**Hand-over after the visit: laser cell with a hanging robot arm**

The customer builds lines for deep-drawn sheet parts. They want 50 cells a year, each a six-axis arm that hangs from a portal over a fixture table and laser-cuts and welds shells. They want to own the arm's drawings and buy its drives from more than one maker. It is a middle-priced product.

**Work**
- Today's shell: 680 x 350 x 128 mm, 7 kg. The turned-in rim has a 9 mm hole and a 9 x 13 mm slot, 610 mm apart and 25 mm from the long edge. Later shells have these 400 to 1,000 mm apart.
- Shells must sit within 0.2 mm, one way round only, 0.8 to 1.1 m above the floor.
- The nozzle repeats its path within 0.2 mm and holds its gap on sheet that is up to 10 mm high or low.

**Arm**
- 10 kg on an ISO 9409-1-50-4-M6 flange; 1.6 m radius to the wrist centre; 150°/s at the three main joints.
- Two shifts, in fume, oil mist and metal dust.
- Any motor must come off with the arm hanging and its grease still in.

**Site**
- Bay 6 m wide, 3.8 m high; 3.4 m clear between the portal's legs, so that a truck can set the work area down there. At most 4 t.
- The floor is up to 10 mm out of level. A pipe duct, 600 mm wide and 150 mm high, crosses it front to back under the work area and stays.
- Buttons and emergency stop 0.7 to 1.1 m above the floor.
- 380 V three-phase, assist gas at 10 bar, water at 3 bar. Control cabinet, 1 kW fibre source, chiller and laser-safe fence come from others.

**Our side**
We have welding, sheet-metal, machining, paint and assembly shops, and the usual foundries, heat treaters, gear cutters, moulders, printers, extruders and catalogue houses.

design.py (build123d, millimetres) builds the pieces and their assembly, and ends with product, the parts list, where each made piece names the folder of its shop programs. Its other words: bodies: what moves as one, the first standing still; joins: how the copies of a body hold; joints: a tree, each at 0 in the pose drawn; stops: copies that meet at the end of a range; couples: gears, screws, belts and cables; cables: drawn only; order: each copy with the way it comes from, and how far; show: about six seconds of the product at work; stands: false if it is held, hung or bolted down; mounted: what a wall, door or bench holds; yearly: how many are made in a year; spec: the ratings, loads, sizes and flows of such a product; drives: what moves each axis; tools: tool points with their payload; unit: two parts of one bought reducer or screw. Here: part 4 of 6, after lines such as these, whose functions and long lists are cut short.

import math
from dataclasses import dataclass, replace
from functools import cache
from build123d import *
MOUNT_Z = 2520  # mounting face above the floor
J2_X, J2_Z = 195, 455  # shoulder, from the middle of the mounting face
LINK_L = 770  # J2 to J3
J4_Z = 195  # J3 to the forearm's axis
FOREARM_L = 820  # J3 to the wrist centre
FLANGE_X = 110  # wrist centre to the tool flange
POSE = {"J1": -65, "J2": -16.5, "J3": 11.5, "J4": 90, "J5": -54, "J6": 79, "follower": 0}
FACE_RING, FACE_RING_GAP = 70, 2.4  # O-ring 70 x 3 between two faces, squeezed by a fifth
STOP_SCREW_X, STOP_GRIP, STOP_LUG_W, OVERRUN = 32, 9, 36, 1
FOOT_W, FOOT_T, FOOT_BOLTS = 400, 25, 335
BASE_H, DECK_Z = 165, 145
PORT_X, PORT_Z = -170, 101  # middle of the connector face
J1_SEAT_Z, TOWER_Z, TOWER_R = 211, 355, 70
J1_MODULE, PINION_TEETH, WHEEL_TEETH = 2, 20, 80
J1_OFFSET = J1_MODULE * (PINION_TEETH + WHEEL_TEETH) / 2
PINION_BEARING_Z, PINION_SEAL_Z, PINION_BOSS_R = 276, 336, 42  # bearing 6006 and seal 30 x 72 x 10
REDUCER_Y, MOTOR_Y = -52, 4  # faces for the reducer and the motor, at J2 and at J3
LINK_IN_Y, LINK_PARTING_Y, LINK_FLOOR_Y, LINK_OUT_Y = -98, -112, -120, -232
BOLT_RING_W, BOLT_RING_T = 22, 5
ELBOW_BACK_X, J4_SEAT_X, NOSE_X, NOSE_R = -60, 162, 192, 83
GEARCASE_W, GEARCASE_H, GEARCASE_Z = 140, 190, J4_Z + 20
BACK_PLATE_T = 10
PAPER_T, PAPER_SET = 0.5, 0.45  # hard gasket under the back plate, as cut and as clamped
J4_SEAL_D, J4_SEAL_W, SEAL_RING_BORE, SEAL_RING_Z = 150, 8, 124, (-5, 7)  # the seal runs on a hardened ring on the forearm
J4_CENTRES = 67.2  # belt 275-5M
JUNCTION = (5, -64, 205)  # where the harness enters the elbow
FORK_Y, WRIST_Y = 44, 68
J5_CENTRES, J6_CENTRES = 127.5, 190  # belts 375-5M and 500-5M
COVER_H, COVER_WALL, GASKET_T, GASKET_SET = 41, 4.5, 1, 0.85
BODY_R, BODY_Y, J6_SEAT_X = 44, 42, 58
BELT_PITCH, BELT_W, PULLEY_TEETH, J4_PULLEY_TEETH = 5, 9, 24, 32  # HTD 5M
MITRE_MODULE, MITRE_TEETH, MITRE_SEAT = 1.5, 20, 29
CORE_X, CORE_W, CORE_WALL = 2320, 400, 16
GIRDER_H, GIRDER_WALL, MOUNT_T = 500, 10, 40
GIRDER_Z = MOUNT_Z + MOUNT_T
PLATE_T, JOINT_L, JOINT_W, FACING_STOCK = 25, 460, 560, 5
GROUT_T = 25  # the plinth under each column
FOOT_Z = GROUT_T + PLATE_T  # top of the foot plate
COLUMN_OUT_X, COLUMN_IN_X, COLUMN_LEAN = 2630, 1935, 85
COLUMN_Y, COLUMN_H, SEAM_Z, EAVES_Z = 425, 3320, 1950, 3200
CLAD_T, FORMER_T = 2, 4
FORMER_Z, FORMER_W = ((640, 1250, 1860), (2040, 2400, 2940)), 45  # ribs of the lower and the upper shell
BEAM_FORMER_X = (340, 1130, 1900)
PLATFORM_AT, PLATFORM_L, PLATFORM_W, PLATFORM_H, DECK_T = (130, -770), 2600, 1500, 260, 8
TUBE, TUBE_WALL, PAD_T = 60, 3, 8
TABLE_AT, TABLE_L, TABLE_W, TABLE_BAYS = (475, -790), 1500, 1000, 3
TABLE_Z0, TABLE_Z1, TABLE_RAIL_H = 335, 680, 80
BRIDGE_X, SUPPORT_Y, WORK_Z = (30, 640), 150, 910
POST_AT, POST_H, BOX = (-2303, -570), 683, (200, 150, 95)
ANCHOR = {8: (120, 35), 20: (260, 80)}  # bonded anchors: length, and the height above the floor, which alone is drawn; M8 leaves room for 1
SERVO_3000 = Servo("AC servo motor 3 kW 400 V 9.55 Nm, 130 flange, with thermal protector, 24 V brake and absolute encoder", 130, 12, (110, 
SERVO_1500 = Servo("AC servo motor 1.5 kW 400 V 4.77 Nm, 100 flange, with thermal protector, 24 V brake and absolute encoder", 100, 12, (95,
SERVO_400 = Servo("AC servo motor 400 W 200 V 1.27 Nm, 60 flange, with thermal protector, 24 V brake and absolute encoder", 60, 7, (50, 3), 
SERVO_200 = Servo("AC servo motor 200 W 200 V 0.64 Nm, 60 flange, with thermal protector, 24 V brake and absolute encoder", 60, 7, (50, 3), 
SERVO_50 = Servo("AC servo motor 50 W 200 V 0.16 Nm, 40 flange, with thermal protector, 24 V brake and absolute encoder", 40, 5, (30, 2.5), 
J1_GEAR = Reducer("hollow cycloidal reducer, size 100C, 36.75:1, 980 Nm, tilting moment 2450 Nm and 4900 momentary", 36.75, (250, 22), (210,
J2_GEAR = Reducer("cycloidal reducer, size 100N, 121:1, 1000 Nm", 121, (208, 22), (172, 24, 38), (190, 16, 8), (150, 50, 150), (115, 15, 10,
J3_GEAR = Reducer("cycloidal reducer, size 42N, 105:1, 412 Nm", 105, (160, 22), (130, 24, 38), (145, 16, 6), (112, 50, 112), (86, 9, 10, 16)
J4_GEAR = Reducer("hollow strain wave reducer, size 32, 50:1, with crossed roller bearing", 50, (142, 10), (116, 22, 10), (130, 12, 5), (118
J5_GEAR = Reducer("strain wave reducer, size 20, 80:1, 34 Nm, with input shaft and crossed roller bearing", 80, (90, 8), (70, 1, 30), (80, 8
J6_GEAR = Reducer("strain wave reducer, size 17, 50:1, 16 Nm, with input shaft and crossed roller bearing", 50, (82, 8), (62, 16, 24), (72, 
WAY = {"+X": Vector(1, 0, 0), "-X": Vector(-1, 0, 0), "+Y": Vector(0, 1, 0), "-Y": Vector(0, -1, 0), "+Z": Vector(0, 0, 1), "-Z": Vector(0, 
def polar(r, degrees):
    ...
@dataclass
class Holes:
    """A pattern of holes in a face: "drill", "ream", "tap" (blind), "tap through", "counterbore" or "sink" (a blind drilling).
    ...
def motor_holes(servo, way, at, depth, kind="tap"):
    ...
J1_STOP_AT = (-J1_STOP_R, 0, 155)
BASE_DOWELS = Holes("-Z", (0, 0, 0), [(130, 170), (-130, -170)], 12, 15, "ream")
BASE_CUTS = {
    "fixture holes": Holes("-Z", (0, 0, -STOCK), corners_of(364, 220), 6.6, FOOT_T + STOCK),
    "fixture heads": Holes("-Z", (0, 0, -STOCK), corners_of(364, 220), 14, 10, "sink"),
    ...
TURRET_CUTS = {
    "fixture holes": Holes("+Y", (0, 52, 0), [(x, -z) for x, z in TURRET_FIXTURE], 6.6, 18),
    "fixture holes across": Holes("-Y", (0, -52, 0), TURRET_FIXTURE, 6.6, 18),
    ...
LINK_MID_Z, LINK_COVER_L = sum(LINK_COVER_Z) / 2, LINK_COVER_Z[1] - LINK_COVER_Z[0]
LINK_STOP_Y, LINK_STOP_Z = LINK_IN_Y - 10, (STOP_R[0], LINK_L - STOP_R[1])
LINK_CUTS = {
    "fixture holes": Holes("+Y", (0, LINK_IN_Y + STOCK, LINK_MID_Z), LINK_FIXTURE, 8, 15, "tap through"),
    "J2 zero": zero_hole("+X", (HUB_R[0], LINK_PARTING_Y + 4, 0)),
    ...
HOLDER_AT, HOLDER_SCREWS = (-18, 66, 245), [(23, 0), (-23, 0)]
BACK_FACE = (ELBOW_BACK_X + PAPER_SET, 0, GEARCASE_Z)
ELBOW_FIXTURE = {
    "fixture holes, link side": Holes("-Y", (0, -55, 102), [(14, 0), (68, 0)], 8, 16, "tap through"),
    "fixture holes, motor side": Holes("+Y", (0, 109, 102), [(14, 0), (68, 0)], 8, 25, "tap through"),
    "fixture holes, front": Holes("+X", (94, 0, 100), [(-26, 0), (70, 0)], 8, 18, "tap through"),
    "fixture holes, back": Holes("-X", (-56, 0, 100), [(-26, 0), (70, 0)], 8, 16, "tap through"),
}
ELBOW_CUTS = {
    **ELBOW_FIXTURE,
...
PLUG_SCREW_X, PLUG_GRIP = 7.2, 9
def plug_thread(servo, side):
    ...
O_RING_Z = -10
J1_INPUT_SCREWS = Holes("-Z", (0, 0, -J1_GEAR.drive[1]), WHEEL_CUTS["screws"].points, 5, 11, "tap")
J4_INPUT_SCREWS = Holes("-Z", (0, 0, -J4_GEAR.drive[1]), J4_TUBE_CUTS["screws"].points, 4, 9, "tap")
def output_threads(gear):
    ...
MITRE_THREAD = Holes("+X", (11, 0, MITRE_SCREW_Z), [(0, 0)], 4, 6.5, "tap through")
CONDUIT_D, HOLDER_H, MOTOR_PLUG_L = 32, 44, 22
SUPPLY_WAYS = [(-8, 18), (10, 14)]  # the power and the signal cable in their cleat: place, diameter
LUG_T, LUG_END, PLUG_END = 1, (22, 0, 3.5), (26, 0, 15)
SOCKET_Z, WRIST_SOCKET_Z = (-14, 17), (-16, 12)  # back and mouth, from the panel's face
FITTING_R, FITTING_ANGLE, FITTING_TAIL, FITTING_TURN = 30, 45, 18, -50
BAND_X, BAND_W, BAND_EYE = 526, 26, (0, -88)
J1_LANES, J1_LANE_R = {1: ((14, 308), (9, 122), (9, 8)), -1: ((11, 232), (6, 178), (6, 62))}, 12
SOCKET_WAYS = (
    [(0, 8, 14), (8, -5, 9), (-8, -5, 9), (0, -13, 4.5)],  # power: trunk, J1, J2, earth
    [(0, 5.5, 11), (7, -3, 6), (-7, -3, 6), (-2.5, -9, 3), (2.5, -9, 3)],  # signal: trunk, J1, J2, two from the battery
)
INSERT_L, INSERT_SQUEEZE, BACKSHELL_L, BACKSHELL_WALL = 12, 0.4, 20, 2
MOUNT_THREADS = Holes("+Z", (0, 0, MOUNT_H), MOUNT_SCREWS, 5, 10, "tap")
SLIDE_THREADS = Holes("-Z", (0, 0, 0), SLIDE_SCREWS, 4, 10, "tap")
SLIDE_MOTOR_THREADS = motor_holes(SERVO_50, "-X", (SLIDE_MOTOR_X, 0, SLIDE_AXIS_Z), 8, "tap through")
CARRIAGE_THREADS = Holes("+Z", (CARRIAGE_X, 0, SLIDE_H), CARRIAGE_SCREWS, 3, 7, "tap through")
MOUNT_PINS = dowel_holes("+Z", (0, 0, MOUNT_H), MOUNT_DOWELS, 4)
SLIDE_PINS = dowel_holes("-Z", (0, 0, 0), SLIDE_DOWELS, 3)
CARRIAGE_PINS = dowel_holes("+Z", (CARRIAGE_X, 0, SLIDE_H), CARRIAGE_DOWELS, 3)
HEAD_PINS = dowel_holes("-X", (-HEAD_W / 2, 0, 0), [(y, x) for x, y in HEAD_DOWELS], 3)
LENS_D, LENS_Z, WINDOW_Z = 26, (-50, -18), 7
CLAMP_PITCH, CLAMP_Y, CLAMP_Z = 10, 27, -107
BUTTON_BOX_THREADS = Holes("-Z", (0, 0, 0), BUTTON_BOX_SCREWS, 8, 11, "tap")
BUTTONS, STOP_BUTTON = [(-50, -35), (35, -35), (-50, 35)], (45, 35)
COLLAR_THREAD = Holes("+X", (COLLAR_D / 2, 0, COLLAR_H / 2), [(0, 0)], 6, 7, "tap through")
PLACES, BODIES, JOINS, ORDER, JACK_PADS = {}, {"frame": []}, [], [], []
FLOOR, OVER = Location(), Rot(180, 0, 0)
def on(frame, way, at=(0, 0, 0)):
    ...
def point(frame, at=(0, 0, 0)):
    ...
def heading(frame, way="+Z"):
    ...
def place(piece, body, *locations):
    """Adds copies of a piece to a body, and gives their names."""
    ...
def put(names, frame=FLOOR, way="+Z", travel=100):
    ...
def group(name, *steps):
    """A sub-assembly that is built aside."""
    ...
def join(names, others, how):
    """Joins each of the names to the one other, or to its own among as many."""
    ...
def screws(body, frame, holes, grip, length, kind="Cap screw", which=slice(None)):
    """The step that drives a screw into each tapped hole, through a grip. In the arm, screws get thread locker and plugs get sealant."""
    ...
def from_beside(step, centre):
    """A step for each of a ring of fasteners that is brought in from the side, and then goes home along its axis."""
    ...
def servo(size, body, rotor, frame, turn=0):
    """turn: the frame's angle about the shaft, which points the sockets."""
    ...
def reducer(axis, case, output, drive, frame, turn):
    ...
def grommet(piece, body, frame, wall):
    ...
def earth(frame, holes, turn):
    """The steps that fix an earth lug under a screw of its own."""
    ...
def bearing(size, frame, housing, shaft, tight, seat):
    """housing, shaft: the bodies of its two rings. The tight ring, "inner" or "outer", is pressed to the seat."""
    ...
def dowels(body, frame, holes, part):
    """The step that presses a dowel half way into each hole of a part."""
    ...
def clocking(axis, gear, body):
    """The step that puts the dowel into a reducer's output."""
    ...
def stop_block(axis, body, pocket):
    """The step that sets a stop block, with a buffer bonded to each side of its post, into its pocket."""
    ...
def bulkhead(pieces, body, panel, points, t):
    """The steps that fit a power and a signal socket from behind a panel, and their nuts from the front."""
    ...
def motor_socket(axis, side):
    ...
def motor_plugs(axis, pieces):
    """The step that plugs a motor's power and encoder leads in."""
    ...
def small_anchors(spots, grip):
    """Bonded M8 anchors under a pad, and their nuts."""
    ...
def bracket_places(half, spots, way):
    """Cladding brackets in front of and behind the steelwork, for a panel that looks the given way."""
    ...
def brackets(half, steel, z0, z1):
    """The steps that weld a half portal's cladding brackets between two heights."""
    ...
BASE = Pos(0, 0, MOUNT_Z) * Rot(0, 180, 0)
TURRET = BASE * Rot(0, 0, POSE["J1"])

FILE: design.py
LINK = TURRET * Pos(J2_X, 0, J2_Z) * Rot(0, POSE["J2"], 0)
ELBOW = LINK * Pos(0, 0, LINK_L) * Rot(0, POSE["J3"], 0)
FOREARM = ELBOW * Pos(0, 0, J4_Z) * Rot(POSE["J4"], 0, 0)
FORK = FOREARM * Pos(FOREARM_L, 0, 0)
WRIST = FORK * Rot(0, POSE["J5"], 0)
FLANGE = on(WRIST, "+X", (FLANGE_X, 0, 0)) * Rot(0, 0, POSE["J6"])
SLIDE = FLANGE * Pos(0, 0, MOUNT_H + FOLLOWER_BRACKET.t)
HEAD_SEAT = SLIDE * Pos(CARRIAGE_X, 0, SLIDE_H)
HEAD = HEAD_SEAT * Plane((0, HEAD_Y, HEAD_PLATE.t + HEAD_W / 2), x_dir=(0, 0, 1), z_dir=(1, 0, 0)).location
PORT = on(BASE, "-X", (PORT_X - GASKET_SET, 0, PORT_Z))
BACK = on(ELBOW, "-X", (ELBOW_BACK_X, 0, GEARCASE_Z))
J4_BELT = BACK * Pos(0, J4_TUBE_Y, BACK_PLATE_T) * Rot(0, 0, 90)
J5_SIDE, J6_SIDE = on(FORK, "+Y", (0, WRIST_Y, 0)), on(FORK, "-Y", (0, -WRIST_Y, 0))
# Each motor: its size, its type, the body that carries it, its place, and the turn of its sockets
MOTORS = {
    "J1": ("1500 W", SERVO_1500, "turret", on(TURRET, "-Z", (0, J1_OFFSET, TOWER_Z)), 180),
    "J2": ("3000 W", SERVO_3000, "turret", on(TURRET, "-Y", (J2_X, MOTOR_Y, J2_Z)), 180),
    "J3": ("1500 W", SERVO_1500, "elbow", on(ELBOW, "-Y", (0, MOTOR_Y, 0)), -90),
    "J4": ("400 W", SERVO_400, "elbow", J4_BELT * Pos(-J4_CENTRES, 0, 0), 180),
    "J5": ("200 W", SERVO_200, "forearm", J5_SIDE * Pos(-J5_CENTRES, 0, 0), -90),
    "J6": ("200 W", SERVO_200, "forearm", J6_SIDE * Pos(-J6_CENTRES, 0, 0), -90),
    "follower": ("50 W", SERVO_50, "flange", on(SLIDE, "+X", (SLIDE_MOTOR_X, 0, SLIDE_AXIS_Z)), 0),
}
MOTOR = {axis: servo(size, body, f"{axis} rotor", frame, turn) for axis, (size, _, body, frame, turn) in MOTORS.items()}
SIDES = {"right": FLOOR, "left": Rot(0, 0, 180)}


def lay_portal():
    """Two welded columns and the girder, which is bolted on top. MAG fillet welds.
    The portal is levelled on its jack screws with the anchors' nuts slack, and grouted; then the nuts are drawn tight."""
    feet = [half * Pos(CORE_X, 0, 0) for half in SIDES.values()]
    for (side, half), foot in zip(SIDES.items(), feet):
        sole = foot * Pos(0, 0, GROUT_T)
        plate = place("Foot plate", "frame", sole)
        core = join(place("Column core", "frame", foot * Pos(0, 0, FOOT_Z)), plate, "weld")
        ribs = join(place("Foot gusset", "frame", *(foot * Rot(0, 0, a) * Pos(CORE_W / 2, y + 6, FOOT_Z) * Rot(90, 0, 0) for a in (90, 270) for y in (-150, 150))), core, "weld")
        cap = join(place("Joint plate", "frame", foot * Pos(0, 0, GIRDER_Z - 2 * PLATE_T)), core, "weld")
        jacks = screws("frame", sole, FOOT_PLATE_CUTS["jack screws"], PLATE_WASHER.t + 80 - FOOT_Z, 80, "Bolt")
        column = group(f"{side} column", put(plate), put(core), put(join(ribs, plate, "weld")), put(cap), *brackets(half, core, 0, GIRDER_Z), jacks)
        pads = place("Plate washer", "frame", *(foot * Pos(x, y, 0) for x, y in JACKS))
        JACK_PADS.extend(pads)
        studs, washers, nuts = (place(piece, "frame", *(foot * Pos(x, y, z) for x, y in ANCHORS)) for piece, z in (("Anchor bolt M20", ANCHOR[20][1]), ("Washer M20", FOOT_Z), ("Nut M20", FOOT_Z + 3)))
        ORDER.extend([put(studs), put(pads), put(column), put(washers, travel=50), put(nuts, travel=50)])
    ORDER.extend(earth(PLACES["Foot plate"][1], FOOT_PLATE_CUTS["earth screw"], -90))
    girder = place("Girder", "frame", on(FLOOR, "+X", (-GIRDER.length / 2, 0, GIRDER_Z + GIRDER_H / 2)))
    ends = join(place("Girder end plate", "frame", *(on(half, "+X", (GIRDER.length / 2, 0, GIRDER_Z + GIRDER_H / 2)) for half in SIDES.values())), girder, "weld")
    joints = [half * Pos(CORE_X, 0, GIRDER_Z - PLATE_T) for half in SIDES.values()]
    under = place("Joint plate", "frame", *(joint * Pos(0, 0, PLATE_T) * OVER for joint in joints)) + place("Mounting plate", "frame", BASE * Pos(0, 0, -MOUNT_T))
    under += place("Tether eye", "frame", *(on(FLOOR, "+Y", (x, 110, GIRDER_Z)) for x in (-920, 920)))
    hangers = [on(PLACES["Girder"][0], "-Y", p) for p in GIRDER_CUTS["hanger studs"].mouths()]
    studs, nuts = place("Hanger stud", "frame", *(hanger * Pos(0, 0, 70 - GIRDER_WALL) for hanger in hangers)), place("Nut M12", "frame", *hangers)
    lugs = [step for half in SIDES.values() for step in brackets(half, girder, GIRDER_Z, COLUMN_H)]
    beam = group("beam", put(girder), put(ends[:1], way="+X"), put(ends[1:], way="-X"), put(join(under, girder, "weld"), way="-Z"), *lugs, put(studs, way="-Z"), put(nuts, way="-Z"))
    bolts = [joint * Pos(x, y, 0) for joint in joints for x, y in JOINT_BOLTS]
    ORDER.extend([
        put(beam, travel=200),
        put(place("Bolt M20x80", "frame", *(b * Pos(0, 0, PLATE_T) for b in bolts))),
        put(place("Washer M20", "frame", *(b * Pos(0, 0, -PLATE_T) * OVER for b in bolts)), way="-Z", travel=35),
        put(place("Nut M20", "frame", *(b * Pos(0, 0, -PLATE_T - 3) * OVER for b in bolts)), way="-Z", travel=35),
        {"put": place("Grout bed", "frame", *feet), "in_place": "poured"},
    ])


def lay_j1():
    """The wheel on the reducer, the reducer in the turret, the base on its carrier, then the pinion, its seal and the motor.
    Two circlips hold the pinion and its bearing in the turret, so the motor comes off without opening the grease room."""
    seat, motor = on(TURRET, "-Z", (0, 0, J1_SEAT_Z)), MOTORS["J1"][3]
    gear = group(
        "J1 reducer",
        put(reducer("J1", "turret", "frame", "J1 input", seat, POSE["J1"])),
        clocking("J1", J1_GEAR, "frame"),
        put(place("J1 O-ring", "turret", seat * Pos(0, 0, O_RING_Z)), TURRET),
        put(place("J1 wheel", "J1 input", TURRET * Pos(0, 0, J1_SEAT_Z + J1_GEAR.drive[1])), TURRET),
        screws("J1 input", seat, J1_INPUT_SCREWS, 8, 16),
    )
    # Half a pitch brings a gap of the pinion to the wheel's tooth.
    shaft = PLACES["Motor 1500 W rotor"][0] = motor * Rot(0, 0, 180 / PINION_TEETH)
    hub = shaft * Pos(0, 0, TOWER_Z - PINION_Z)
    pinion = place("J1 pinion", "J1 rotor", hub)
    drive = group(
        "J1 pinion",
        put(pinion),
        put(bearing("6006", hub * Pos(0, 0, PINION_CLIP_Z), "turret", "J1 rotor", "inner", pinion), hub, "-Z"),
        put(join(place("Pinion circlip", "J1 rotor", on(hub, "-Z", (0, 0, PINION_CLIP_Z))), pinion, "snap"), hub, "-Z"),
        put(join(place("Pinion cap", "J1 rotor", hub * Pos(0, 0, PINION_L)), pinion, "press"), hub),
    )
    casting = place("Base", "frame", BASE)
    base = group(
        "base",
        put(casting),
        put(join(place("J1 cable tube", "frame", BASE * Pos(0, 0, BASE_H - 17)), casting, "glue"), BASE),  # retaining compound
        put(join(place("Tube bush", "frame", on(BASE, "-Z", (0, 0, DECK_Z))), ["J1 cable tube-1"], "press"), BASE, "-Z"),
        put(place("Face O-ring", "frame", BASE * Pos(0, 0, BASE_H - 4 - FACE_RING_GAP / 2)), BASE, travel=220),
        *earth(BASE, BASE_CUTS["earth screw"], -120),
        screws("frame", BASE, BASE_CUTS["J1 vent"], 0, 8, "Set screw"),
        stop_block("J1", "frame", BASE * Pos(*J1_STOP_AT) * Rot(0, 0, 90)),
        screws("frame", BASE, BASE_CUTS["stop screws"], STOP_GRIP, 25),
    )
    board = PORT * Pos(0, BOARD_Y, CONNECTOR_PLATE.t - STANDOFF_L) * OVER
    plate = place("Connector plate", "frame", PORT)
    panel = group(
        "connector panel",
        put(plate),
        put(join(place("Standoff", "frame", *(board * Pos(x, y, -STANDOFF_L) for x, y in BOARD_SCREWS)), plate, "press"), PORT),
        *bulkhead(("Socket", "Signal socket"), "frame", PORT, SOCKETS, CONNECTOR_PLATE.t),
        *(put(join(place(grip, "frame", PLACES[socket][0] * Pos(0, 0, SOCKET_Z[0] - BACKSHELL_L)), [socket + "-1"], "press"), PORT, "-Z") for grip, socket in (("Harness grip", "Socket"), ("Signal grip", "Signal socket"))),
        put(place("Battery board", "frame", board), board),
        screws("frame", board, Holes("+Z", (0, 0, 0), BOARD_SCREWS, 3, STANDOFF_L), BOARD_T, 8),
    )
    turret = place("Turret", "turret", TURRET)
    bracket = TURRET * Pos(0, 0, TOWER_Z)
    return [
        put(turret),
        put(gear, seat),
        screws("turret", TURRET, TURRET_CUTS["J1 reducer bolts"], J1_GEAR.flange[1], 35),
        put(base, seat, travel=220),
        screws("frame", seat * Rot(0, 0, POSE["J1"]), output_threads(J1_GEAR), BASE_H - 4 - DECK_Z, 30),
        put(join(place("J1 tube seal", "turret", TURRET * Pos(0, 0, TOWER_Z - 8)), turret, "press"), TURRET),
        put(join(place("Tube bush", "frame", PLACES["J1 cable tube"][0] * Pos(0, 0, J1_TUBE_L)), ["J1 cable tube-1"], "press"), BASE),
        put(drive, TURRET, travel=130),
        put(join(place("Bore circlip", "turret", TURRET * Pos(*TURRET_CUTS["circlip groove"].at)), turret, "snap"), TURRET),
        put(join(place("J1 input seal", "turret", TURRET * Pos(0, J1_OFFSET, PINION_SEAL_Z)), turret, "press"), TURRET),
        put(MOTOR["J1"], TURRET),
        screws("turret", TURRET, TURRET_CUTS["J1 motor bolts"], SERVO_1500.flange, 25),
        screws("turret", TURRET, TURRET_CUTS["J1 grease port"], -2, 8, "Set screw"),
        screws("turret", TURRET, TURRET_CUTS["J1 drain"], -2, 8, "Set screw"),
        put(place("Harness bracket", "turret", bracket), TURRET, "-Y", 150),
        screws("turret", TURRET, TURRET_CUTS["bracket screws"], HARNESS_BRACKET.t, 14),
        put(place("Conduit holder", "turret", bracket * Pos(*BRACKET_HOLDER, HARNESS_BRACKET.t)), TURRET),
        screws("turret", bracket, HARNESS_BRACKET_CUTS["holder screws"], HOLDER_H, 50),
        put(place("Connector gasket", "frame", PORT * Pos(0, 0, -GASKET_SET)), PORT),
        put(panel, PORT),
        screws("frame", BASE, BASE_CUTS["plate screws"], GASKET_SET + CONNECTOR_PLATE.t, 12, "Button screw"),
    ]


def lay_swing_drive(axis, gear, casting, body, output, frame, cuts, plug):
    """J2 or J3: the reducer from one side of the wall; the seal, the motor and the grease plugs from the other."""
    seat, seal = on(frame, "-Y", cuts["reducer seat"].at), cuts["seal seat"]
    unit = group(
        f"{axis} reducer",
        put(reducer(axis, body, output, f"{axis} rotor", seat, POSE[axis] * (1 if axis == "J3" else -1))),
        clocking(axis, gear, output),
        put(place(f"{axis} O-ring", body, seat * Pos(0, 0, O_RING_Z)), seat, "-Z"),
    )
    return [
        put(unit, seat),
        screws(body, frame, cuts["reducer bolts"], gear.flange[1], 35),
        put(join(place(f"{axis} input seal", body, on(frame, "+Y", seal.at) * Pos(0, 0, -seal.depth)), casting, "press"), frame, "+Y", 160),
        put(MOTOR[axis], frame, "+Y", 200),
        screws(body, frame, cuts["motor bolts"], MOTORS[axis][1].flange, 25),
        screws(body, frame, cuts[f"{axis} grease port"], 0, plug, "Set screw"),
    ]


def lay_link_screws(axis, gear, z, length):
    return [
        put(place(f"{axis} bolt ring", "link", on(LINK, "-Y", (0, LINK_FLOOR_Y, z))), LINK, "-Y", 130),
        screws("link", on(LINK, "-Y", (0, REDUCER_Y, z)), output_threads(gear), LINK_IN_Y - 4 - LINK_FLOOR_Y + BOLT_RING_T, length),
    ]


def lay_j2():
    link = group(
        "main link",
        put(place("Main link", "link", LINK)),
        screws("link", LINK, LINK_CUTS["fixture holes"], -1, 8, "Set screw"),
        *(stop_block(axis, "link", on(LINK, "+Y", (0, LINK_STOP_Y, z))) for axis, z in zip(("J2", "J3"), LINK_STOP_Z)),
        screws("link", LINK, LINK_CUTS["stop screws"], STOP_GRIP, 25),
    )
    return [*lay_swing_drive("J2", J2_GEAR, ["Turret-1"], "turret", "link", TURRET, TURRET_CUTS, 10), put(link, LINK, "-Y"), *lay_link_screws("J2", J2_GEAR, 0, 40)]


def lay_pulley(body, frame):
    """A keyed pulley, drawn against the shaft's shoulder by its flange and a screw."""
    shoulder, end = SERVO_200.shaft[3], SERVO_200.shaft[3] + PULLEY_L
    return [
        put(place("Pulley", body, frame * Pos(0, 0, shoulder)), frame, travel=40),
        put(place("Pulley flange", body, frame * Pos(0, 0, end)), frame, travel=20),
        put(place("Button screw M5x10", body, frame * Pos(0, 0, end + PULLEY_FLANGE_T)), frame, travel=20),
    ]


def lay_belt_drive(axis, driven, fit_driven):
    """A small motor on its slotted plate, plugged in before it goes through its window; both pulleys, the belt, then the pulleys' flanges."""
    _, size, body, frame, turn = MOTORS[axis]
    pulley, *flange = lay_pulley(f"{axis} rotor", frame)
    motor = group(
        f"{axis} motor",
        put(MOTOR[axis]),
        put(place("Motor plate", body, frame), frame),
        screws(body, frame, motor_holes(SERVO_200, "-Z", (0, 0, 0), MOTOR_PLATE.t), SERVO_200.flange, 12),
        pulley,
        motor_plugs(axis, ("Flat power plug", "Flat encoder plug")),
        *(screws(body, frame * Rot(0, 0, turn), plug_thread(size, side), PLUG_GRIP, 12) for side in (1, -1)),
    )
    return [
        put(motor, frame, travel=160),
        screws(body, frame, Holes("+Z", (0, 0, 0), MOTOR_PLATE_SCREWS, 4, 9), MOTOR_PLATE.t, 12),
        fit_driven[0],
        put(place(f"{axis} belt", body, driven * Pos(0, 0, J4_PULLEY_L - BELT_W - 1)), frame, travel=30),
        *fit_driven[1:],
        *flange,
    ]


def lay_elbow():
    """The elbow is built aside with the J3 and J4 drives, and then bolted to the link."""
    housing = place("Elbow housing", "elbow", ELBOW)
    seat = on(ELBOW, "+X", (J4_SEAT_X, 0, J4_Z))
    tube = on(seat, "-Z", J4_INPUT_SCREWS.at)
    gear = reducer("J4", "elbow", "forearm", "J4 input", seat, POSE["J4"])
    drive_tube = place("J4 drive tube", "J4 input", tube)
    unit = group(
        "J4 reducer",
        put(gear),
        put(drive_tube, tube),
        screws("J4 input", seat, J4_INPUT_SCREWS, 5, 12),
        clocking("J4", J4_GEAR, "forearm"),
    )
    plate = place("Back plate", "elbow", BACK)
    hub = tube * Pos(0, 0, J4_TUBE_L)
    key = place("Small key", "J4 input", hub * Pos((J4_PULLEY_BORE - MITRE_BORE) / 2, 0, J4_KEY_Z))
    pulley = [
        put(place("J4 pulley", "J4 input", hub), hub),
        screws("J4 input", hub, J4_PULLEY_CUTS["set screw"], -1.3, 8, "Set screw"),
        put(bearing("6805", hub * Pos(0, 0, J4_PULLEY_L - 7), "J4 input", "forearm", "outer", ["J4 pulley-1"]), hub),
    ]
    shroud = on(BACK, "-Z", (0, J4_TUBE_Y, 0))
    # The wrist harness unplugs here, so that the J4 belt comes off over it.
    back = group(
        "back plate",
        put(plate),
        *bulkhead(("Wrist socket", "Wrist signal socket"), "elbow", BACK, WRIST_SOCKETS, BACK_PLATE_T),
        put(place("J4 shroud", "elbow", shroud), shroud),
        screws("elbow", shroud, Holes("+Z", (0, 0, 0), SHROUD_SCREWS, 4, BACK_PLATE_T), SHROUD_FOOT_T, 12),
    )
    plugs = [place(piece, "elbow", BACK * Pos(x, y, BACK_PLATE_T + WRIST_SOCKET_Z[1]))[0] for piece, (x, y) in zip(("Wrist plug", "Wrist signal plug"), WRIST_SOCKETS)]
    box = on(ELBOW, "-Y", JUNCTION) * Pos(0, 0, GASKET_SET)
    fitting = box * Pos(*JUNCTION_CUTS["conduit hole"].at)
    junction = group(
        "junction box",
        put(place("Junction box", "elbow", box)),
        put(place("Conduit fitting", "elbow", fitting * Rot(0, 0, FITTING_TURN)), box),
        put(place("Fitting nut", "elbow", fitting * Pos(0, 0, -COVER_WALL) * OVER), box, "-Z"),
        put(join(place("Fitting insert", "elbow", fitting * Pos(0, 0, -INSERT_L)), ["Conduit fitting-1"], "press"), box, "-Z"),
    )
    elbow = group(
        "elbow",
        put(housing),
        *(screws("elbow", ELBOW, holes, -6, 8, "Set screw") for holes in ELBOW_FIXTURE.values()),
        *lay_swing_drive("J3", J3_GEAR, housing, "elbow", "link", ELBOW, ELBOW_CUTS, 8),
        put(unit, seat, travel=320),
        screws("elbow", ELBOW, ELBOW_CUTS["J4 reducer bolts"], J4_GEAR.flange[1], 20),
        put(join(place("J4 seal", "elbow", on(ELBOW, "+X", (NOSE_X - J4_SEAL_W, 0, J4_Z))), housing, "press"), seat),
        dowels("elbow", ELBOW, ELBOW_CUTS["back dowels"], housing),
        put(place("Back plate gasket", "elbow", on(ELBOW, "-X", BACK_FACE)), BACK),
        put(back, BACK, travel=SHROUD_L + 50),
        grommet("Lead grommet", "elbow", on(ELBOW, "+Y", ELBOW_CUTS["grommet face"].at), housing),
        screws("elbow", ELBOW, ELBOW_CUTS["back screws"], PAPER_SET + BACK_PLATE_T, 20, which=slice(4, 6)),
        put(bearing("6807", hub * Pos(0, 0, -7), "elbow", "J4 input", "inner", drive_tube), BACK),
        put(key, hub, "+X", 8),
        *lay_belt_drive("J4", J4_BELT, pulley),
        put(plugs, BACK, travel=15),
        put(place("Junction gasket", "elbow", on(ELBOW, "-Y", JUNCTION)), box),
        put(junction, box),
        screws("elbow", ELBOW, ELBOW_CUTS["junction screws"], GASKET_SET + JUNCTION_SEAT, 30),
        put(place("Conduit holder", "elbow", on(ELBOW, "+Y", HOLDER_AT) * Rot(0, 0, -90)), ELBOW, "+Y"),
        screws("elbow", ELBOW, ELBOW_CUTS["holder screws"], HOLDER_H, 50),
    )
    return [
        put(elbow, LINK, "+Y"),
        *lay_link_screws("J3", J3_GEAR, LINK_L, 35),
        put(place("Link cover", "link", on(LINK, "-Y", (0, LINK_OUT_Y, LINK_MID_Z))), LINK, "-Y"),
        screws("link", LINK, LINK_CUTS["cover screws"], LINK_COVER.t, 10, "Button screw"),
    ]


def lay_mitre_gear(body, frame):
    """A keyed gear; its set screw bears on the key."""
    return [put(place("Mitre gear", body, frame), frame, "-Z", 40), screws(body, frame, MITRE_THREAD, 0.2, 5, "Set screw")]


def lay_wrist():
    tube = on(FOREARM, "+X", (J4_SEAT_X + J4_GEAR.output[1], 0, 0))
    housing = place("Wrist housing", "forearm", FORK)
    j5 = on(FORK, "-Y", (0, WRIST_Y + J5_GEAR.flange[1], 0))
    cross, side = on(WRIST, "-Y"), on(WRIST, "-Y", (0, -WRIST_Y, 0))
    trunnion, shaft = place("Trunnion", "wrist", cross * Pos(0, 0, BODY_Y)), place("Cross shaft", "J6 cross shaft", cross)
    cartridge = group(
        "trunnion",
        put(trunnion),
        put(bearing("6813", cross * Pos(0, 0, WRIST_Y - J5_BEARING_DEPTH), "forearm", "wrist", "inner", trunnion), cross, "-Z"),
        put(join(place("Cross shaft seal", "wrist", cross * Pos(0, 0, BODY_Y + CROSS_SEAL_Z)), trunnion, "press"), cross, "-Z"),
        put(bearing("6902", cross * Pos(0, 0, BODY_Y - TRUNNION_SPIGOT), "wrist", "J6 cross shaft", "outer", trunnion), cross, "-Z"),
        put(place("Trunnion O-ring", "wrist", cross * Pos(0, 0, BODY_Y + TRUNNION_RING_Z)), cross, "-Z"),
        put(shaft, cross, "-Z"),
        put(place("Bearing sleeve", "J6 cross shaft", cross * Pos(0, 0, BODY_Y + SLEEVE_Z)), cross),  # with sealant in its bore
        put(bearing("6902", side * Pos(0, 0, -7), "wrist", "J6 cross shaft", "outer", trunnion), cross),
        put(place("Small key", "J6 cross shaft", cross * Pos(0, 0, MITRE_KEY_Z)), cross, "+X", 20),
        *lay_mitre_gear("J6 cross shaft", cross),
        put(place("Pulley spacer", "J6 cross shaft", side), cross),
        put(place("Key", "J6 cross shaft", cross * Pos(0, 0, CROSS_END - 11)), cross, "+X", 20),
    )
    # Half a pitch brings a gap of the second mitre gear to the first one's tooth.
    j6 = on(WRIST, "+X", (J6_SEAT_X, 0, 0))
    gear = reducer("J6", "wrist", "flange", "J6 input", j6, POSE["J6"])
    PLACES["J6 reducer input"][0] = j6_input = j6 * Rot(0, 0, 180 / MITRE_TEETH)
    j6_unit = group(
        "J6 reducer",
        put(gear),
        clocking("J6", J6_GEAR, "flange"),
        put(place("J6 O-ring", "wrist", j6 * Pos(0, 0, O_RING_Z)), j6, "-Z"),
        *lay_mitre_gear("J6 input", j6_input * Pos(0, 0, -J6_SEAT_X)),
    )
    j5_unit = group("J5 reducer", put(reducer("J5", "forearm", "wrist", "J5 input", j5, -POSE["J5"])), clocking("J5", J5_GEAR, "wrist"))
    flange = place("Guard flange", "forearm", tube)
    guard = group("guard tube", put(flange), put(join(place("Guard tube", "forearm", on(tube, "-Z", (0, 0, GUARD_HUB_L))), flange, "glue"), tube, "-Z"))  # retaining compound
    casting = place("Forearm", "forearm", tube)
    forearm = group("forearm", put(casting), put(join(place("J4 seal ring", "forearm", tube * Pos(0, 0, SEAL_RING_Z[0])), casting, "glue"), tube, "-Z"))  # retaining compound
    fork = group("fork", put(housing), dowels("forearm", FORK, WRIST_CUTS["forearm dowel"], housing))
    steps = [
        put(guard, tube, travel=300),
        put(forearm, tube),
        *from_beside(screws("forearm", tube * Pos(0, 0, -J4_GEAR.output[1]), output_threads(J4_GEAR), FOREARM_FLANGE_T[0], 25), tube),
        put(join(place("Guard circlip", "forearm", PLACES["Guard tube"][0] * Pos(0, 0, GUARD_CLIP_Z)), ["Guard tube-1"], "snap"), BACK),  # keeps the bearing in the warm pulley
        put(place("Elbow cover gasket", "elbow", BACK * Pos(0, 0, BACK_PLATE_T)), BACK),
        put(place("Elbow cover", "elbow", BACK * Pos(0, 0, BACK_PLATE_T + GASKET_SET)), BACK),
        screws("elbow", ELBOW, ELBOW_CUTS["back screws"], PAPER_SET + BACK_PLATE_T + GASKET_SET + ELBOW_COVER_SEAT, 60, which=slice(4)),
        put(fork, tube),
        *from_beside(screws("forearm", FORK, WRIST_CUTS["forearm bolts"], FOREARM_FLANGE_T[1], 20), tube),
        put(place("Wrist body", "wrist", WRIST), tube, travel=120),
        put(j5_unit, J5_SIDE),  # flange sealant on its output shuts the gear room round the screws
        screws("forearm", FORK, WRIST_CUTS["J5 reducer bolts"], J5_GEAR.flange[1], 16),
        screws("wrist", j5 * Rot(0, 0, -POSE["J5"]), output_threads(J5_GEAR), 8, 16),
        put(cartridge, cross),
        screws("wrist", WRIST, BODY_CUTS["trunnion screws"], TRUNNION_L, 35),
        put(j6_unit, j6),
        screws("wrist", WRIST, BODY_CUTS["J6 reducer bolts"], J6_GEAR.flange[1], 16),
        *(screws("wrist", WRIST, BODY_CUTS[port], -1, 8, "Set screw") for port in ("grease port", "grease outlet")),
        put(place("Tool flange", "flange", FLANGE * Pos(0, 0, -TOOL_FLANGE_T)), FLANGE),
        screws("flange", j6 * Rot(0, 0, POSE["J6"]), output_threads(J6_GEAR), 9, 16),
        *lay_belt_drive("J5", J5_SIDE, lay_pulley("J5 input", J5_SIDE)),
        *lay_belt_drive("J6", J6_SIDE, lay_pulley("J6 cross shaft", side)),
    ]
    for axis, face in (("J5", J5_SIDE), ("J6", J6_SIDE)):
        steps += [
            put(place("Cover gasket", "forearm", face), face),
            put(place("Belt cover", "forearm", face * Pos(0, 0, GASKET_SET)), face),
            screws("forearm", FORK, WRIST_CUTS[f"{axis} cover screws"], GASKET_SET + COVER_SEAT, 40),
        ]
    return [*steps, put(place("Conduit holder", "forearm", on(FORK, "-Z", WRIST_HOLDER)), FORK, "-Z"), screws("forearm", FORK, WRIST_CUTS["holder screws"], HOLDER_H, 50)]

def lay_arm():
    """The arm is built on the floor, turned over, lifted onto two dowels and bolted up."""
    arm = group("arm", *lay_j1(), *lay_j2(), *lay_elbow(), *lay_wrist())
    pins = place("Base dowel", "frame", *(BASE * Pos(p.X, p.Y, -17) for p in BASE_DOWELS.mouths()))
    washers = place("Washer M16", "frame", *(BASE * Pos(x, y, FOOT_T - 2) for x, y in BASE_CUTS["foot bolts"].points))
    # The strap is wrapped round the tube and shut with hook-and-loop tape
    strap = join(place("Forearm strap", "forearm", on(FOREARM, "+X", (BAND_X, 0, 0))), ["Forearm-1"], "tie")
    ORDER.extend([
        put(join(pins, ["Mounting plate-1"], "press"), BASE),
        put(arm, BASE),
        *from_beside(put(washers, BASE), BASE),
        *from_beside({**screws("frame", BASE * Pos(0, 0, -MOUNT_T), MOUNT_CUTS["bolts"], FOOT_T + 1, 50), "travel": 100}, BASE),
        *(put(place(piece, "frame", PORT * Pos(x, y, CONNECTOR_PLATE.t + SOCKET_Z[1]) * Rot(0, 0, turn)), PORT, travel=30) for piece, (x, y), turn in zip(("Plug", "Signal plug"), SOCKETS, PLUG_TURN)),
        *(put(place(piece, "frame", on(FLOOR, "+Y", (x, DROP_FACE_Y, MOUNT_Z + MOUNT_T / 2))), way="+Y") for piece, x in zip(("Conduit holder", "Cable cleat"), DROP_X)),
        screws("frame", PLACES["Mounting plate"][0], MOUNT_CUTS["holder screws"], HOLDER_H, 50),
        {"put": strap, "in_place": "wound"},
        *(motor_plugs(axis, ("Motor plug", "Encoder plug")) for axis in ("J1", "J2", "J3")),
    ])


def lay_head():
    bracket = FLANGE * Pos(0, 0, MOUNT_H)
    slide = place("Slide rail", "flange", SLIDE) + place("Slide screw", "follower rotor", MOTORS["follower"][3]) + place("Slide carriage", "head", SLIDE)
    follower = group(
        "follower",
        put(slide),
        put(MOTOR["follower"], SLIDE, "-X"),
        *from_beside(screws("flange", SLIDE, SLIDE_MOTOR_THREADS, SERVO_50.flange, 12), MOTORS["follower"][3]),
        dowels("flange", SLIDE, SLIDE_PINS, slide[:1]),
        put(place("Follower bracket", "flange", bracket), SLIDE, "-Z"),
        screws("flange", SLIDE, SLIDE_THREADS, FOLLOWER_BRACKET.t, 16),
    )
    head = [name for part in ("Head body", "Collimator", "Fibre connector", "Focus unit", "Ceramic ring", "Nozzle") for name in place(part, "head", HEAD)]
    head += place("Lens", "head", *(HEAD * Pos(0, 0, z) for z in LENS_Z)) + place("Protective window", "head", HEAD * Pos(0, 0, WINDOW_Z))
    pinned_head = group("laser head", put(head), dowels("head", HEAD, HEAD_PINS, head[:1]))
    ORDER.extend([
        put(join(place("Flange dowel", "flange", FLANGE * Pos(25, 0, -7)), ["Tool flange-1"], "press"), FLANGE),
        put(place("Collision mount", "flange", FLANGE), FLANGE),
        screws("flange", FLANGE * Pos(0, 0, -TOOL_FLANGE_T), TOOL_FLANGE_CUTS["tool screws"], MOUNT_H - 11, 20),
        dowels("flange", FLANGE, MOUNT_PINS, ["Collision mount-1"]),
        put(follower, FLANGE),
        screws("flange", FLANGE, MOUNT_THREADS, FOLLOWER_BRACKET.t, 16),
        dowels("head", SLIDE, CARRIAGE_PINS, slide[2:]),
        put(place("Head plate", "head", HEAD_SEAT), FLANGE),
        screws("head", SLIDE, CARRIAGE_THREADS, HEAD_PLATE.t - 4, 12),
        put(pinned_head, FLANGE),
        screws("head", HEAD_SEAT, HEAD_PLATE_CUTS["head screws"], HEAD_W, 60),
        put(join(place("Line clamp", "head", HEAD * Pos(0, 0, CLAMP_Z)), ["Collimator-1"], "press"), HEAD, "-Z", 60),
        motor_plugs("follower", ("Follower power plug", "Follower encoder plug")),
    ])


def mirrored(piece):
    """The place of a flat panel, turned over, on the back of the portal."""
    sheet, plane = piece
    return Plane(behind(plane.origin + plane.z_dir * sheet.t), x_dir=behind(plane.x_dir), z_dir=-behind(plane.z_dir)).location


def hatch_panel(name, piece, half, hatch):
    """A panel, and the steps that press its hatch's nuts in."""
    sheet = place(name, "frame", half * piece[1].location)
    nuts = place("Clinch nut", "frame", *(half * hatch.location * Pos(x, y, 0) * OVER for x, y in HATCH_SCREWS))
    return sheet, [put(sheet), put(join(nuts, sheet, "press"), half * hatch.location, "-Z", 10)]


def cladding_screws(half, spots, way):
    heads = [on(bracket, "+X", (CLAD_T, 0, CLAD_SCREW_Y)) for bracket in bracket_places(half, spots, way)]
    return put(place("Cladding screw", "frame", *heads), half, way, 20)


def column_shell(half, tier, side, face, facet):
    """One tier's outer side, formers, faces, small facets and seam strips: the outer side's copy, the facets', and the steps. Each panel: (name, piece)."""
    outer, steps = hatch_panel(*side, half, HATCHES[tier])
    ribs = join(place("Column former", "frame", *(half * Pos(CORE_X, 0, z) for z in FORMER_Z[tier])), outer, "weld")
    faces, facets = (place(name, "frame", half * piece[1].location, half * mirrored(piece)) for name, piece in (face, facet))
    steps.append(put(ribs, half, "-X"))
    across = (ridge(1) - ridge(0)).cross(WAY["+Y"])
    for k, (out, inward) in enumerate((("-Y", "+Y"), ("+Y", "-Y"))):
        spots = [Plane(behind(ridge(z)) if k else ridge(z), x_dir=across, z_dir=WAY[inward]) for z in SEAM_STRIP_Z[tier]]
        strips = place("Seam strip", "frame", *(half * spot.location for spot in spots))
        join(ribs + outer, [faces[k]], "weld")
        steps += [put([faces[k]], half, out), put(join([facets[k]], [faces[k]], "weld"), half, out), put(join(strips, [faces[k]], "weld"), half, inward)]
    return outer, facets, steps


def beam_hood(half, left):
    """The steps for half the beam's roof, formers, fascias and chevron."""
    roof, steps = hatch_panel("Beam roof", BEAM_ROOF, half, HATCHES[2])
    ribs = place("Beam former", "frame", *(on(half, "+X", (x, 0, GIRDER_Z)) for x in BEAM_FORMER_X))
    front, back, chevron = (place(name, "frame", half * (mirrored(piece) if left else piece[1].location)) for name, piece in (("Fascia", FASCIA), ("Back fascia", BACK_FASCIA), ("Chevron strip", CHEVRON)))
    for sheet in (roof, front, back):
        join(ribs, sheet, "weld")
    return [*steps, put(ribs, way="-Z"), put(join(front, roof, "weld"), way="-Y"), put(join(back, roof, "weld"), way="+Y"), put(join(chevron, front, "weld"), way="-Y")]


def lay_cladding():
    """Each half of the portal wears two shells, two inner sides and a hood. These are finished in the works: stitch-welded to their formers,
    TIG-welded corner to corner, dressed and painted. On site each goes on with four screws, after the cables, and comes off again;
    but in a bay of 6 x 3.8 m the shells and hoods can do so only once they are split, which has still to be worked out."""
    for side, half in SIDES.items():
        outer, _, steps = column_shell(half, 0, ("Lower outer side", LOWER_OUTER_SIDE), ("Lower face", LOWER_FACE), ("Toe facet", TOE_FACET))
        lower = group(f"{side} lower shell", *steps, grommet("Inlet grommet", "frame", on(half, "+X", INLET_AT) * Pos(0, 0, CLAD_T), outer))
        outer, facets, steps = column_shell(half, 1, ("Upper outer side", UPPER_OUTER_SIDE), ("Upper face", UPPER_FACE), ("Top facet", TOP_FACET))
        cap, infill = (place(name, "frame", half * piece[1].location) for name, piece in (("Column cap", COLUMN_CAP), ("Notch infill", NOTCH_INFILL)))
        join(outer + facets + infill, cap, "weld")
        upper = group(f"{side} upper shell", *steps, put(cap), put(infill, half, "-X"))
        hood = group(f"{side} hood", *beam_hood(half, side == "left"))
        ORDER.extend([
            put(lower, half, "+X", 750),
            cladding_screws(half, OUTER_SPOTS[0], WAY["+X"]),
            put(upper, half, "+X", 750),
            cladding_screws(half, OUTER_SPOTS[1], WAY["+X"]),
            {"put": place("Upper inner side", "frame", half * UPPER_INNER_SIDE[1].location), "path": [point(half, (-92, 0, 0)), point(half, (0, 0, -770)), point(half, (-300, 0, 0))]},
            cladding_screws(half, INNER_SPOTS[1], INWARD),
            put(place("Lower inner side", "frame", half * LOWER_INNER_SIDE[1].location), half, "-X", 250),
            cladding_screws(half, INNER_SPOTS[0], INWARD),
            put(hood, travel=800),
            cladding_screws(half, ROOF_SPOTS, WAY["+Z"]),
        ])
        for hatch in (half * plane.location for plane in HATCHES):
            ORDER.extend([put(place("Hatch", "frame", hatch * Pos(0, 0, CLAD_T)), hatch), screws("frame", hatch, Holes("+Z", (0, 0, 0), HATCH_SCREWS, 5, 2), 2 * CLAD_T, 8, "Button screw")])


def either_end(posts):
    """The two posts of each bay in turn."""
    return [post for bay in zip(posts, posts[1:]) for post in bay]


def lay_platform():
    middle, x1, y1 = Pos(*PLATFORM_AT, 0), (PLATFORM_L - TUBE) / 2, (PLATFORM_W - TUBE) / 2
    halves = [middle * half for half in SIDES.values()]
    rails = place("Platform rail", "frame", *(on(half, "+X", (-PLATFORM_L / 2, -y1, RAIL_Z + TUBE / 2)) for half in halves))
    joists = place("Platform joist", "frame", *(on(middle, "+Y", (k * x1 / 2, TUBE / 2 - y1, RAIL_Z + TUBE / 2)) for k in range(-2, 3)))
    spots = [half * Pos(x, -y1, 0) for half in halves for x in (-x1, 0, x1)]
    legs = join(place("Platform leg", "frame", *(spot * Pos(0, 0, PAD_T) for spot in spots)), rails, "weld")
    ribs = [half * Plane((x + way * TUBE / 2, -y1 - 20 - 3 * way, RAIL_Z), (way, 0, 0), (0, way, 0)).location for half in halves for x, way in ((-x1, 1), (0, -1), (0, 1), (x1, -1))]
    platform = group(
        "platform",
        put(rails),
        put(join(join(joists, rails[:1], "weld"), rails[1:], "weld")),
        put(legs, way="-Z"),
        put(join(join(place("Leg gusset", "frame", *ribs), rails, "weld"), either_end(legs[:3]) + either_end(legs[3:]), "weld"), way="-Z"),
        put(join(place("Leg pad", "frame", *spots), legs, "weld"), way="-Z"),
        put(place("Deck", "frame", middle * Pos(0, 0, PLATFORM_H - DECK_T))),
    )
    join(rails, ["Deck-1"], "weld")
    anchors = [spot * Pos(0, PAD_ANCHOR_Y, 0) for spot in spots]
    studs, nuts = small_anchors(anchors, PAD_T + PLATE_WASHER.t)
    washers = place("Plate washer", "frame", *(anchor * Pos(0, 0, PAD_T) for anchor in anchors))
    ORDER.extend([put(studs), {"put": platform, "path": [[0, 0, 40], [0, -1600, 0]]}])
    for washer, nut, half in zip(washers, nuts, [half for half in SIDES.values() for _ in range(3)]):
        ORDER.extend({"put": [name], "path": [[0, 0, 30], [100, 0, 0], point(half, (0, -200, 0))]} for name in (washer, nut))


def lay_table():
    middle = Pos(*TABLE_AT, 0)
    xs, low = [(k - TABLE_BAYS / 2) * BAY for k in range(TABLE_BAYS + 1)], TABLE_Z0 + TUBE / 2
    sides, posts, bearers, tracks = [], [], [], []
    for name, half in zip(("front", "back"), SIDES.values()):
        side = middle * half * Pos(0, -GUIDE_Y, 0)
        ends = place("Table post", "frame", *(side * Pos(x, 0, TABLE_Z0) for x in (xs[0], xs[-1])))
        struts = place("Table strut", "frame", *(side * Pos(x, 0, TABLE_Z0 + TUBE) for x in xs[1:-1]))
        top = place("Table top rail", "frame", on(side, "+X", (xs[0] + TUBE / 2, 0, TABLE_Z1 - TABLE_RAIL_H / 2)))
        bottom = place("Table low rail", "frame", on(side, "+X", (xs[0] + TUBE / 2, 0, low)))
        uprights, ribs = [ends[0], *struts, ends[1]], []
        for rails, z, up in ((top, TABLE_Z1 - TABLE_RAIL_H, -1), (bottom, TABLE_Z0 + TUBE, 1)):
            join(uprights, rails, "weld")
            spots = [Plane((x + BAY / 2 - way * (BAY - TUBE) / 2, 3 * way * up - 20, z), (way, 0, 0), (0, -way * up, 0)) for x in xs[:-1] for way in (1, -1)]
            ribs += join(join(place("Table gusset", "frame", *(side * spot.location for spot in spots)), rails, "weld"), either_end(uprights), "weld")
        corners = [side * Pos(x, 0, 0) for x in (xs[0], xs[-1])]
        bosses = join(place("Foot boss", "frame", *(c * Pos(0, 0, TABLE_Z0 - FOOT_BOSS.t) for c in corners)), ends, "weld")
        strip = place("Table strip", "frame", on(side, "+X", (-TABLE_L / 2, 0, TABLE_Z1 + TABLE_STRIP.h / 2)))
        guide = join(place("Guide bar", "frame", on(side, "+X", (-TABLE_L / 2, 0, GUIDE_Z + GUIDE_BAR.h / 2))), strip, "weld")
        tracks.append(put(group(f"{name} track", put(strip), put(guide))))
        sides.append(group(
            f"table {name}",
            put(uprights),
            put(top + bottom, side, "-Y"),
            put(ribs, side, "-Y"),
            put(bosses, way="-Z"),
        ))
        posts.append(uprights)
        bearers.append([ends[0], *bottom * len(struts), ends[1]])
    cross = place("Table cross rail", "frame", *(on(middle, "+Y", (x, TUBE / 2 - GUIDE_Y, low)) for x in xs))
    join(join(cross, bearers[0], "weld"), bearers[1][::-1], "weld")
    braces = place("Table gusset", "frame", *(on(middle * half, "+X", (x + 12, TUBE / 2 - GUIDE_Y, TABLE_Z0 + TUBE)) for half in SIDES.values() for x in xs))
    join(join(braces, posts[0] + posts[1], "weld"), cross + cross[::-1], "weld")
    corners = [middle * Pos(x, y, 0) for x, y in TABLE_FEET]
    table = group(
        "table",
        put(sides[0]),
        put(cross, way="+Y"),
        put(sides[1], way="+Y"),
        put(braces),
        *tracks,
        *(screws("frame", rail, TOP_RAIL_CUTS["strip screws"], TABLE_STRIP.h, 16, "Sunk screw") for rail in PLACES["Table top rail"]),
        put(place("Nut M16", "frame", *(c * Pos(0, 0, TABLE_Z0 - FOOT_BOSS.t) * OVER for c in corners)), way="-Z"),
        put(join(place("Levelling foot", "frame", *(c * Pos(0, 0, PLATFORM_H) for c in corners)), ["Deck-1"], "rests"), way="-Z"),
    )
    bolts = screws("frame", PLACES["Deck"][0], DECK_CUTS["foot bolts"], FOOT_BOLT_SEAT, 20, "Bolt")["put"]
    ORDER.extend([put(table, way="-Y", travel=1300), *({"put": [bolt], "path": [[0, 0, 26], [math.copysign(100, x), 0, 0]]} for bolt, (x, _) in zip(bolts, TABLE_FEET))])


def lay_fixture():
    rods = []
    for k, (x, rod_x) in enumerate(zip(BRIDGE_X, ROD_X), 1):
        middle = Pos(x, TABLE_AT[1], 0)
        shoes = [middle * half * Pos(u, -GUIDE_Y, GUIDE_Z + 2) for half in SIDES.values() for u in (-SHOE_PITCH / 2, SHOE_PITCH / 2)]
        posts = [middle * Pos(rod_x - x, y, 0) for y in (-SUPPORT_Y, SUPPORT_Y)]
        clamps = [post * Pos(0, 0, z) for post in posts for z in ROD_CLAMP_Z]
        plate = place("Bridge", "frame", on(middle, "+X", (-BRIDGE.t / 2, 0, BRIDGE_Z)))
        bridge = group(
            f"bridge {k}",
            put(plate),
            put(join(place("Bridge foot", "frame", *(middle * Pos(0, y, BRIDGE_Z - BRIDGE_FOOT.t) for y in (-GUIDE_Y, GUIDE_Y))), plate, "weld"), way="-Z"),
            put(join(place("Rod clamp", "frame", *clamps), plate, "weld"), way="+X"),
        )
        rods += [place(piece, "frame", post * Pos(0, 0, WORK_Z - ROD_L))[0] for piece, post in zip(("Locating rod", "Support rod"), posts)]
        collars = [post * Pos(0, 0, ROD_CLAMP_Z[0] + ROD_CLAMP.length) for post in posts]
        clamp_screws = place("Cap screw M6x16", "frame", *(on(shoe, "-Y", (0, -GUIDE_BAR.w / 2 - 16, 6.5)) for shoe in shoes))
        ORDER.extend([
            put(place("Shoe", "frame", *shoes), travel=40),
            put(clamp_screws[:2], way="-Y", travel=30),
            put(clamp_screws[2:], way="+Y", travel=30),
            put(bridge),
            put(place("Cap screw M8x20", "frame", *(shoe * Pos(0, 0, SHOE[2] + BRIDGE_FOOT.t) for shoe in shoes)), travel=30),
            put(place("Rod collar", "frame", *collars), way="+X"),
            put(rods[-2:], travel=260),
            *(screws("frame", collar, COLLAR_THREAD, 2, 8, "Set screw") for collar in collars),
            put(place("Cap screw M6x12", "frame", *(on(clamp, "-Y", (0, -ROD_D / 2 - 12, ROD_CLAMP.length / 2)) for clamp in clamps)), way="-Y", travel=30),
        ])
    work = place("Workpiece", "frame", Pos(WORK_X, TABLE_AT[1], WORK_Z))
    join(work * len(rods), rods, "rests")
    ORDER.extend([*earth(PLACES["Bridge"][0], BRIDGE_CUTS["earth screw"], 0), put(work)])


def lay_button_post():
    foot, top = Pos(*POST_AT, 0), Pos(*POST_AT, POST_H)
    tube = place("Button post", "frame", foot * Pos(0, 0, PAD_T))
    plates = join(place("Post plate", "frame", foot, top * Pos(0, 0, -PAD_T)), tube, "weld")
    box = place("Button box", "frame", top) + place("Push button", "frame", *(top * Pos(x, y, BOX[2]) for x, y in BUTTONS)) + place("Stop button", "frame", top * Pos(*STOP_BUTTON, BOX[2]))
    post = group("button post", put(plates[:1]), put(tube), put(plates[1:]), put(box), screws("frame", top, BUTTON_BOX_THREADS, PAD_T, 16))
    studs, nuts = small_anchors([foot * Pos(x, y, 0) for x, y in BUTTON_BOX_SCREWS], PAD_T)
    ORDER.extend([put(studs), put(post), put(nuts, travel=30), grommet("Post grommet", "frame", on(foot * Pos(0, 0, PAD_T), "-X", BUTTON_POST_CUTS["cable hole"].at), tube)])


PLUG_TURN = (0, -40)
lay_portal()
lay_arm()
lay_head()
lay_cladding()
lay_platform()
lay_table()
lay_fixture()
lay_button_post()

# ---------------------------------------------------------------- Cables and hoses
CABLES = []
BLACK_SHEATH, BLUE_HOSE, EARTH_SHEATH = "black rubber", "#3c78b4 plastic", "#7a9a2a plastic"


def via(body, frame, *stations, aside=(0, 0, 0)):
    """Stations (point, way) of a cable on one body."""
    return [[body, point(frame, Vector(at) + aside), heading(frame, way)] for at, way in stations]


def cable(d, *runs, finish=BLACK_SHEATH):
    CABLES.append({"d": d, "finish": finish, "through": [station for run in runs for station in run]})


def plug_in(axis, side):
    """The end of a lead in a motor's power plug (side 1) or encoder plug (side -1)."""
    _, motor, body, _, _ = MOTORS[axis]
    return via(body, motor_socket(axis, side), ((0, 0, MOTOR_PLUG_L), "-Z") if motor.sockets else ((-FLAT_PLUG[0] / 2, 0, FLAT_PLUG[2] - 4), "+X"))


DROP_Y, GIRDER_TOP = DROP_FACE_Y + HOLDER_H / 2, GIRDER_Z + GIRDER_H


def through_holder(name, body, way=1, x=0):
    """Straight through a conduit holder or the cable cleat."""
    piece, _, number = name.rpartition("-")
    return via(body, PLACES[piece][int(number) - 1], *(((x, y * way, HOLDER_H / 2), (0, way, 0)) for y in (-16, 16)))


def coil(body, frame, r, start, step, heights):
    """Stations on a loose helix about a frame's z axis, step degrees apart."""
    rise = (heights[1] - heights[0]) / math.radians(step)
    return via(body, frame, *(((*polar(r, start + k * step), z), (*polar(r, start + k * step + 90), rise)) for k, z in enumerate(heights)))


def into_column(d, y, z=INLET_AT[2]):
    return via("frame", FLOOR, ((-COLUMN_OUT_X - 350, y, d / 2), "+X"), ((-COLUMN_OUT_X, y, z), (1, 0, 0.4)))


def over_portal(d, y, riser_x, lane, drop_x):
    """From the floor up the left column, along the girder's top and down behind it"""
    return into_column(d, y) + via(
        "frame", FLOOR,
        ((-riser_x, y, RISER_Z[0]), "+Z"), ((-riser_x, RISER_AT[1], RISER_Z[1]), "+Z"),
        ((-riser_x, RISER_AT[1], GIRDER_TOP - 180), "+Z"), ((220 - riser_x, lane + 60, GIRDER_TOP + 70), (1, -0.6, 0)), ((-BEAM_FORMER_X[-1], lane, GIRDER_TOP + d / 2), "+X"),
        ((-BEAM_FORMER_X[0], lane - 120, GIRDER_TOP + d / 2), "+X"), ((drop_x - 30, DROP_Y - 140, GIRDER_TOP + 105), (0.4, 1, 0)), ((drop_x, DROP_Y, GIRDER_TOP - 35), "-Z"),
    )


def in_socket(socket, lead, way="-Z"):
    """A lead between its pins in the base's power (0) or signal (1) socket and the end of the grip; way: "-Z" leaves the socket."""
    x, y, _ = SOCKET_WAYS[socket][lead]
    stations = via("frame", PLACES[("Socket", "Signal socket")[socket]][0], *(((x, y, SOCKET_Z[0] - z), way) for z in (0, BACKSHELL_L)))
    return stations if way == "-Z" else stations[::-1]


# The middle of the harness in the base: a loose turn from the sockets' grips to the J1 tube
BASE_LOOP = [((0, -104, 70), (1, -0.2, -0.1)), ((106, 0, 50), (0, 1, -0.15)), ((20, 108, 28), (-1, 0, -0.1)), ((-42, 42, 44), (0.2, -1, 0.5)), ((0, 0, DECK_Z - 6), (0, 0, 1))]


def through_j1(socket, lead, angle):
    """From a socket's grip to the turret's clamp nothing holds the harness: 1.1 m, through the base's loop and the J1 tube, share the twist of J1.
    It is laid untwisted at J1 = 0, and takes 160 degrees a metre at the ends of the range; its cables are rated for 180.
    The loop also lets the connector plate be drawn out. angle: the cable's place in the bundle."""
    lane = polar(J1_LANE_R, angle)
    loop, aside, after = [], Vector(lane), WAY["+Z"]
    for at, way in BASE_LOOP[::-1]:
        way = Vector(way).normalized()
        aside, after = aside - (way + after) * (aside.dot(way) / (1 + way.dot(after))), way
        loop = via("frame", BASE, (at, way), aside=aside) + loop
    return in_socket(socket, lead) + loop + via("turret", TURRET, ((*lane, TOWER_Z + 4), "+Z"))


def run_supply():
    for plug, (x, d), y, riser_x, lane in zip(PLACES["Plug"] + PLACES["Signal plug"], SUPPLY_WAYS, (295, 270), (2540, 2570), (60, 30)):
        cable(d, over_portal(d, y, riser_x, lane, DROP_X[1] + x), through_holder("Cable cleat-1", "frame", x=x), via("frame", plug, (PLUG_END, "-X")))
    for k, (x, y) in enumerate(BOARD_PLUGS):
        board = via("frame", PLACES["Battery board"][0], ((x, y, BOARD_T), "+Z"), ((7 * k - 8, -10, 48), (-1, -1, 0)))
        cable(3, board, in_socket(1, 3 + k, "+Z"))
    foot = Pos(*POST_AT, 0)
    cable(7, via(
        "frame", foot,
        ((STOP_BUTTON[0] - 11, STOP_BUTTON[1], POST_H + BOX[2] - 34), "-X"), ((0, 0, POST_H + 18), "-Z"), ((0, 0, PAD_T + 55), "-Z"),
        ((-TUBE / 2, 0, PAD_T + 25), "-X"), ((-200, 0, 3.5), "-X"), ((-680, 60, 3.5), "-X"),
    ))


def run_earths():
    """Earth wires of 6 mm2 for the portal, the arm's base and the fixture, whose wire also closes the height sensor's circuit"""
    portal, base, fixture = (via("frame", lug, (LUG_END, "-X")) for lug in PLACES["Earth lug"])
    cable(4.5, into_column(4.5, 280, 85), portal, finish=EARTH_SHEATH)
    cable(4.5, in_socket(0, 3), via("frame", BASE, ((-98, 38, 114), (1, 0.5, 1))), base, finish=EARTH_SHEATH)
    behind_cell, x, deck_edge = COLUMN_Y + 40, BRIDGE_X[0] + 9, PLATFORM_AT[1] + PLATFORM_W / 2
    cable(4.5, via(
        "frame", FLOOR,
        ((-COLUMN_OUT_X - 350, behind_cell, 2.25), "+X"), ((x - 350, behind_cell, 2.25), "+X"), ((x, deck_edge + 150, 2.25), "-Y"),
        ((x, deck_edge - 20, PLATFORM_H + 8), "-Y"), ((x, deck_edge - 200, TABLE_Z0 + 150), "+Z"), ((x, deck_edge - 230, TABLE_Z1), (0, -0.3, 1)),
    ), fixture, finish=EARTH_SHEATH)
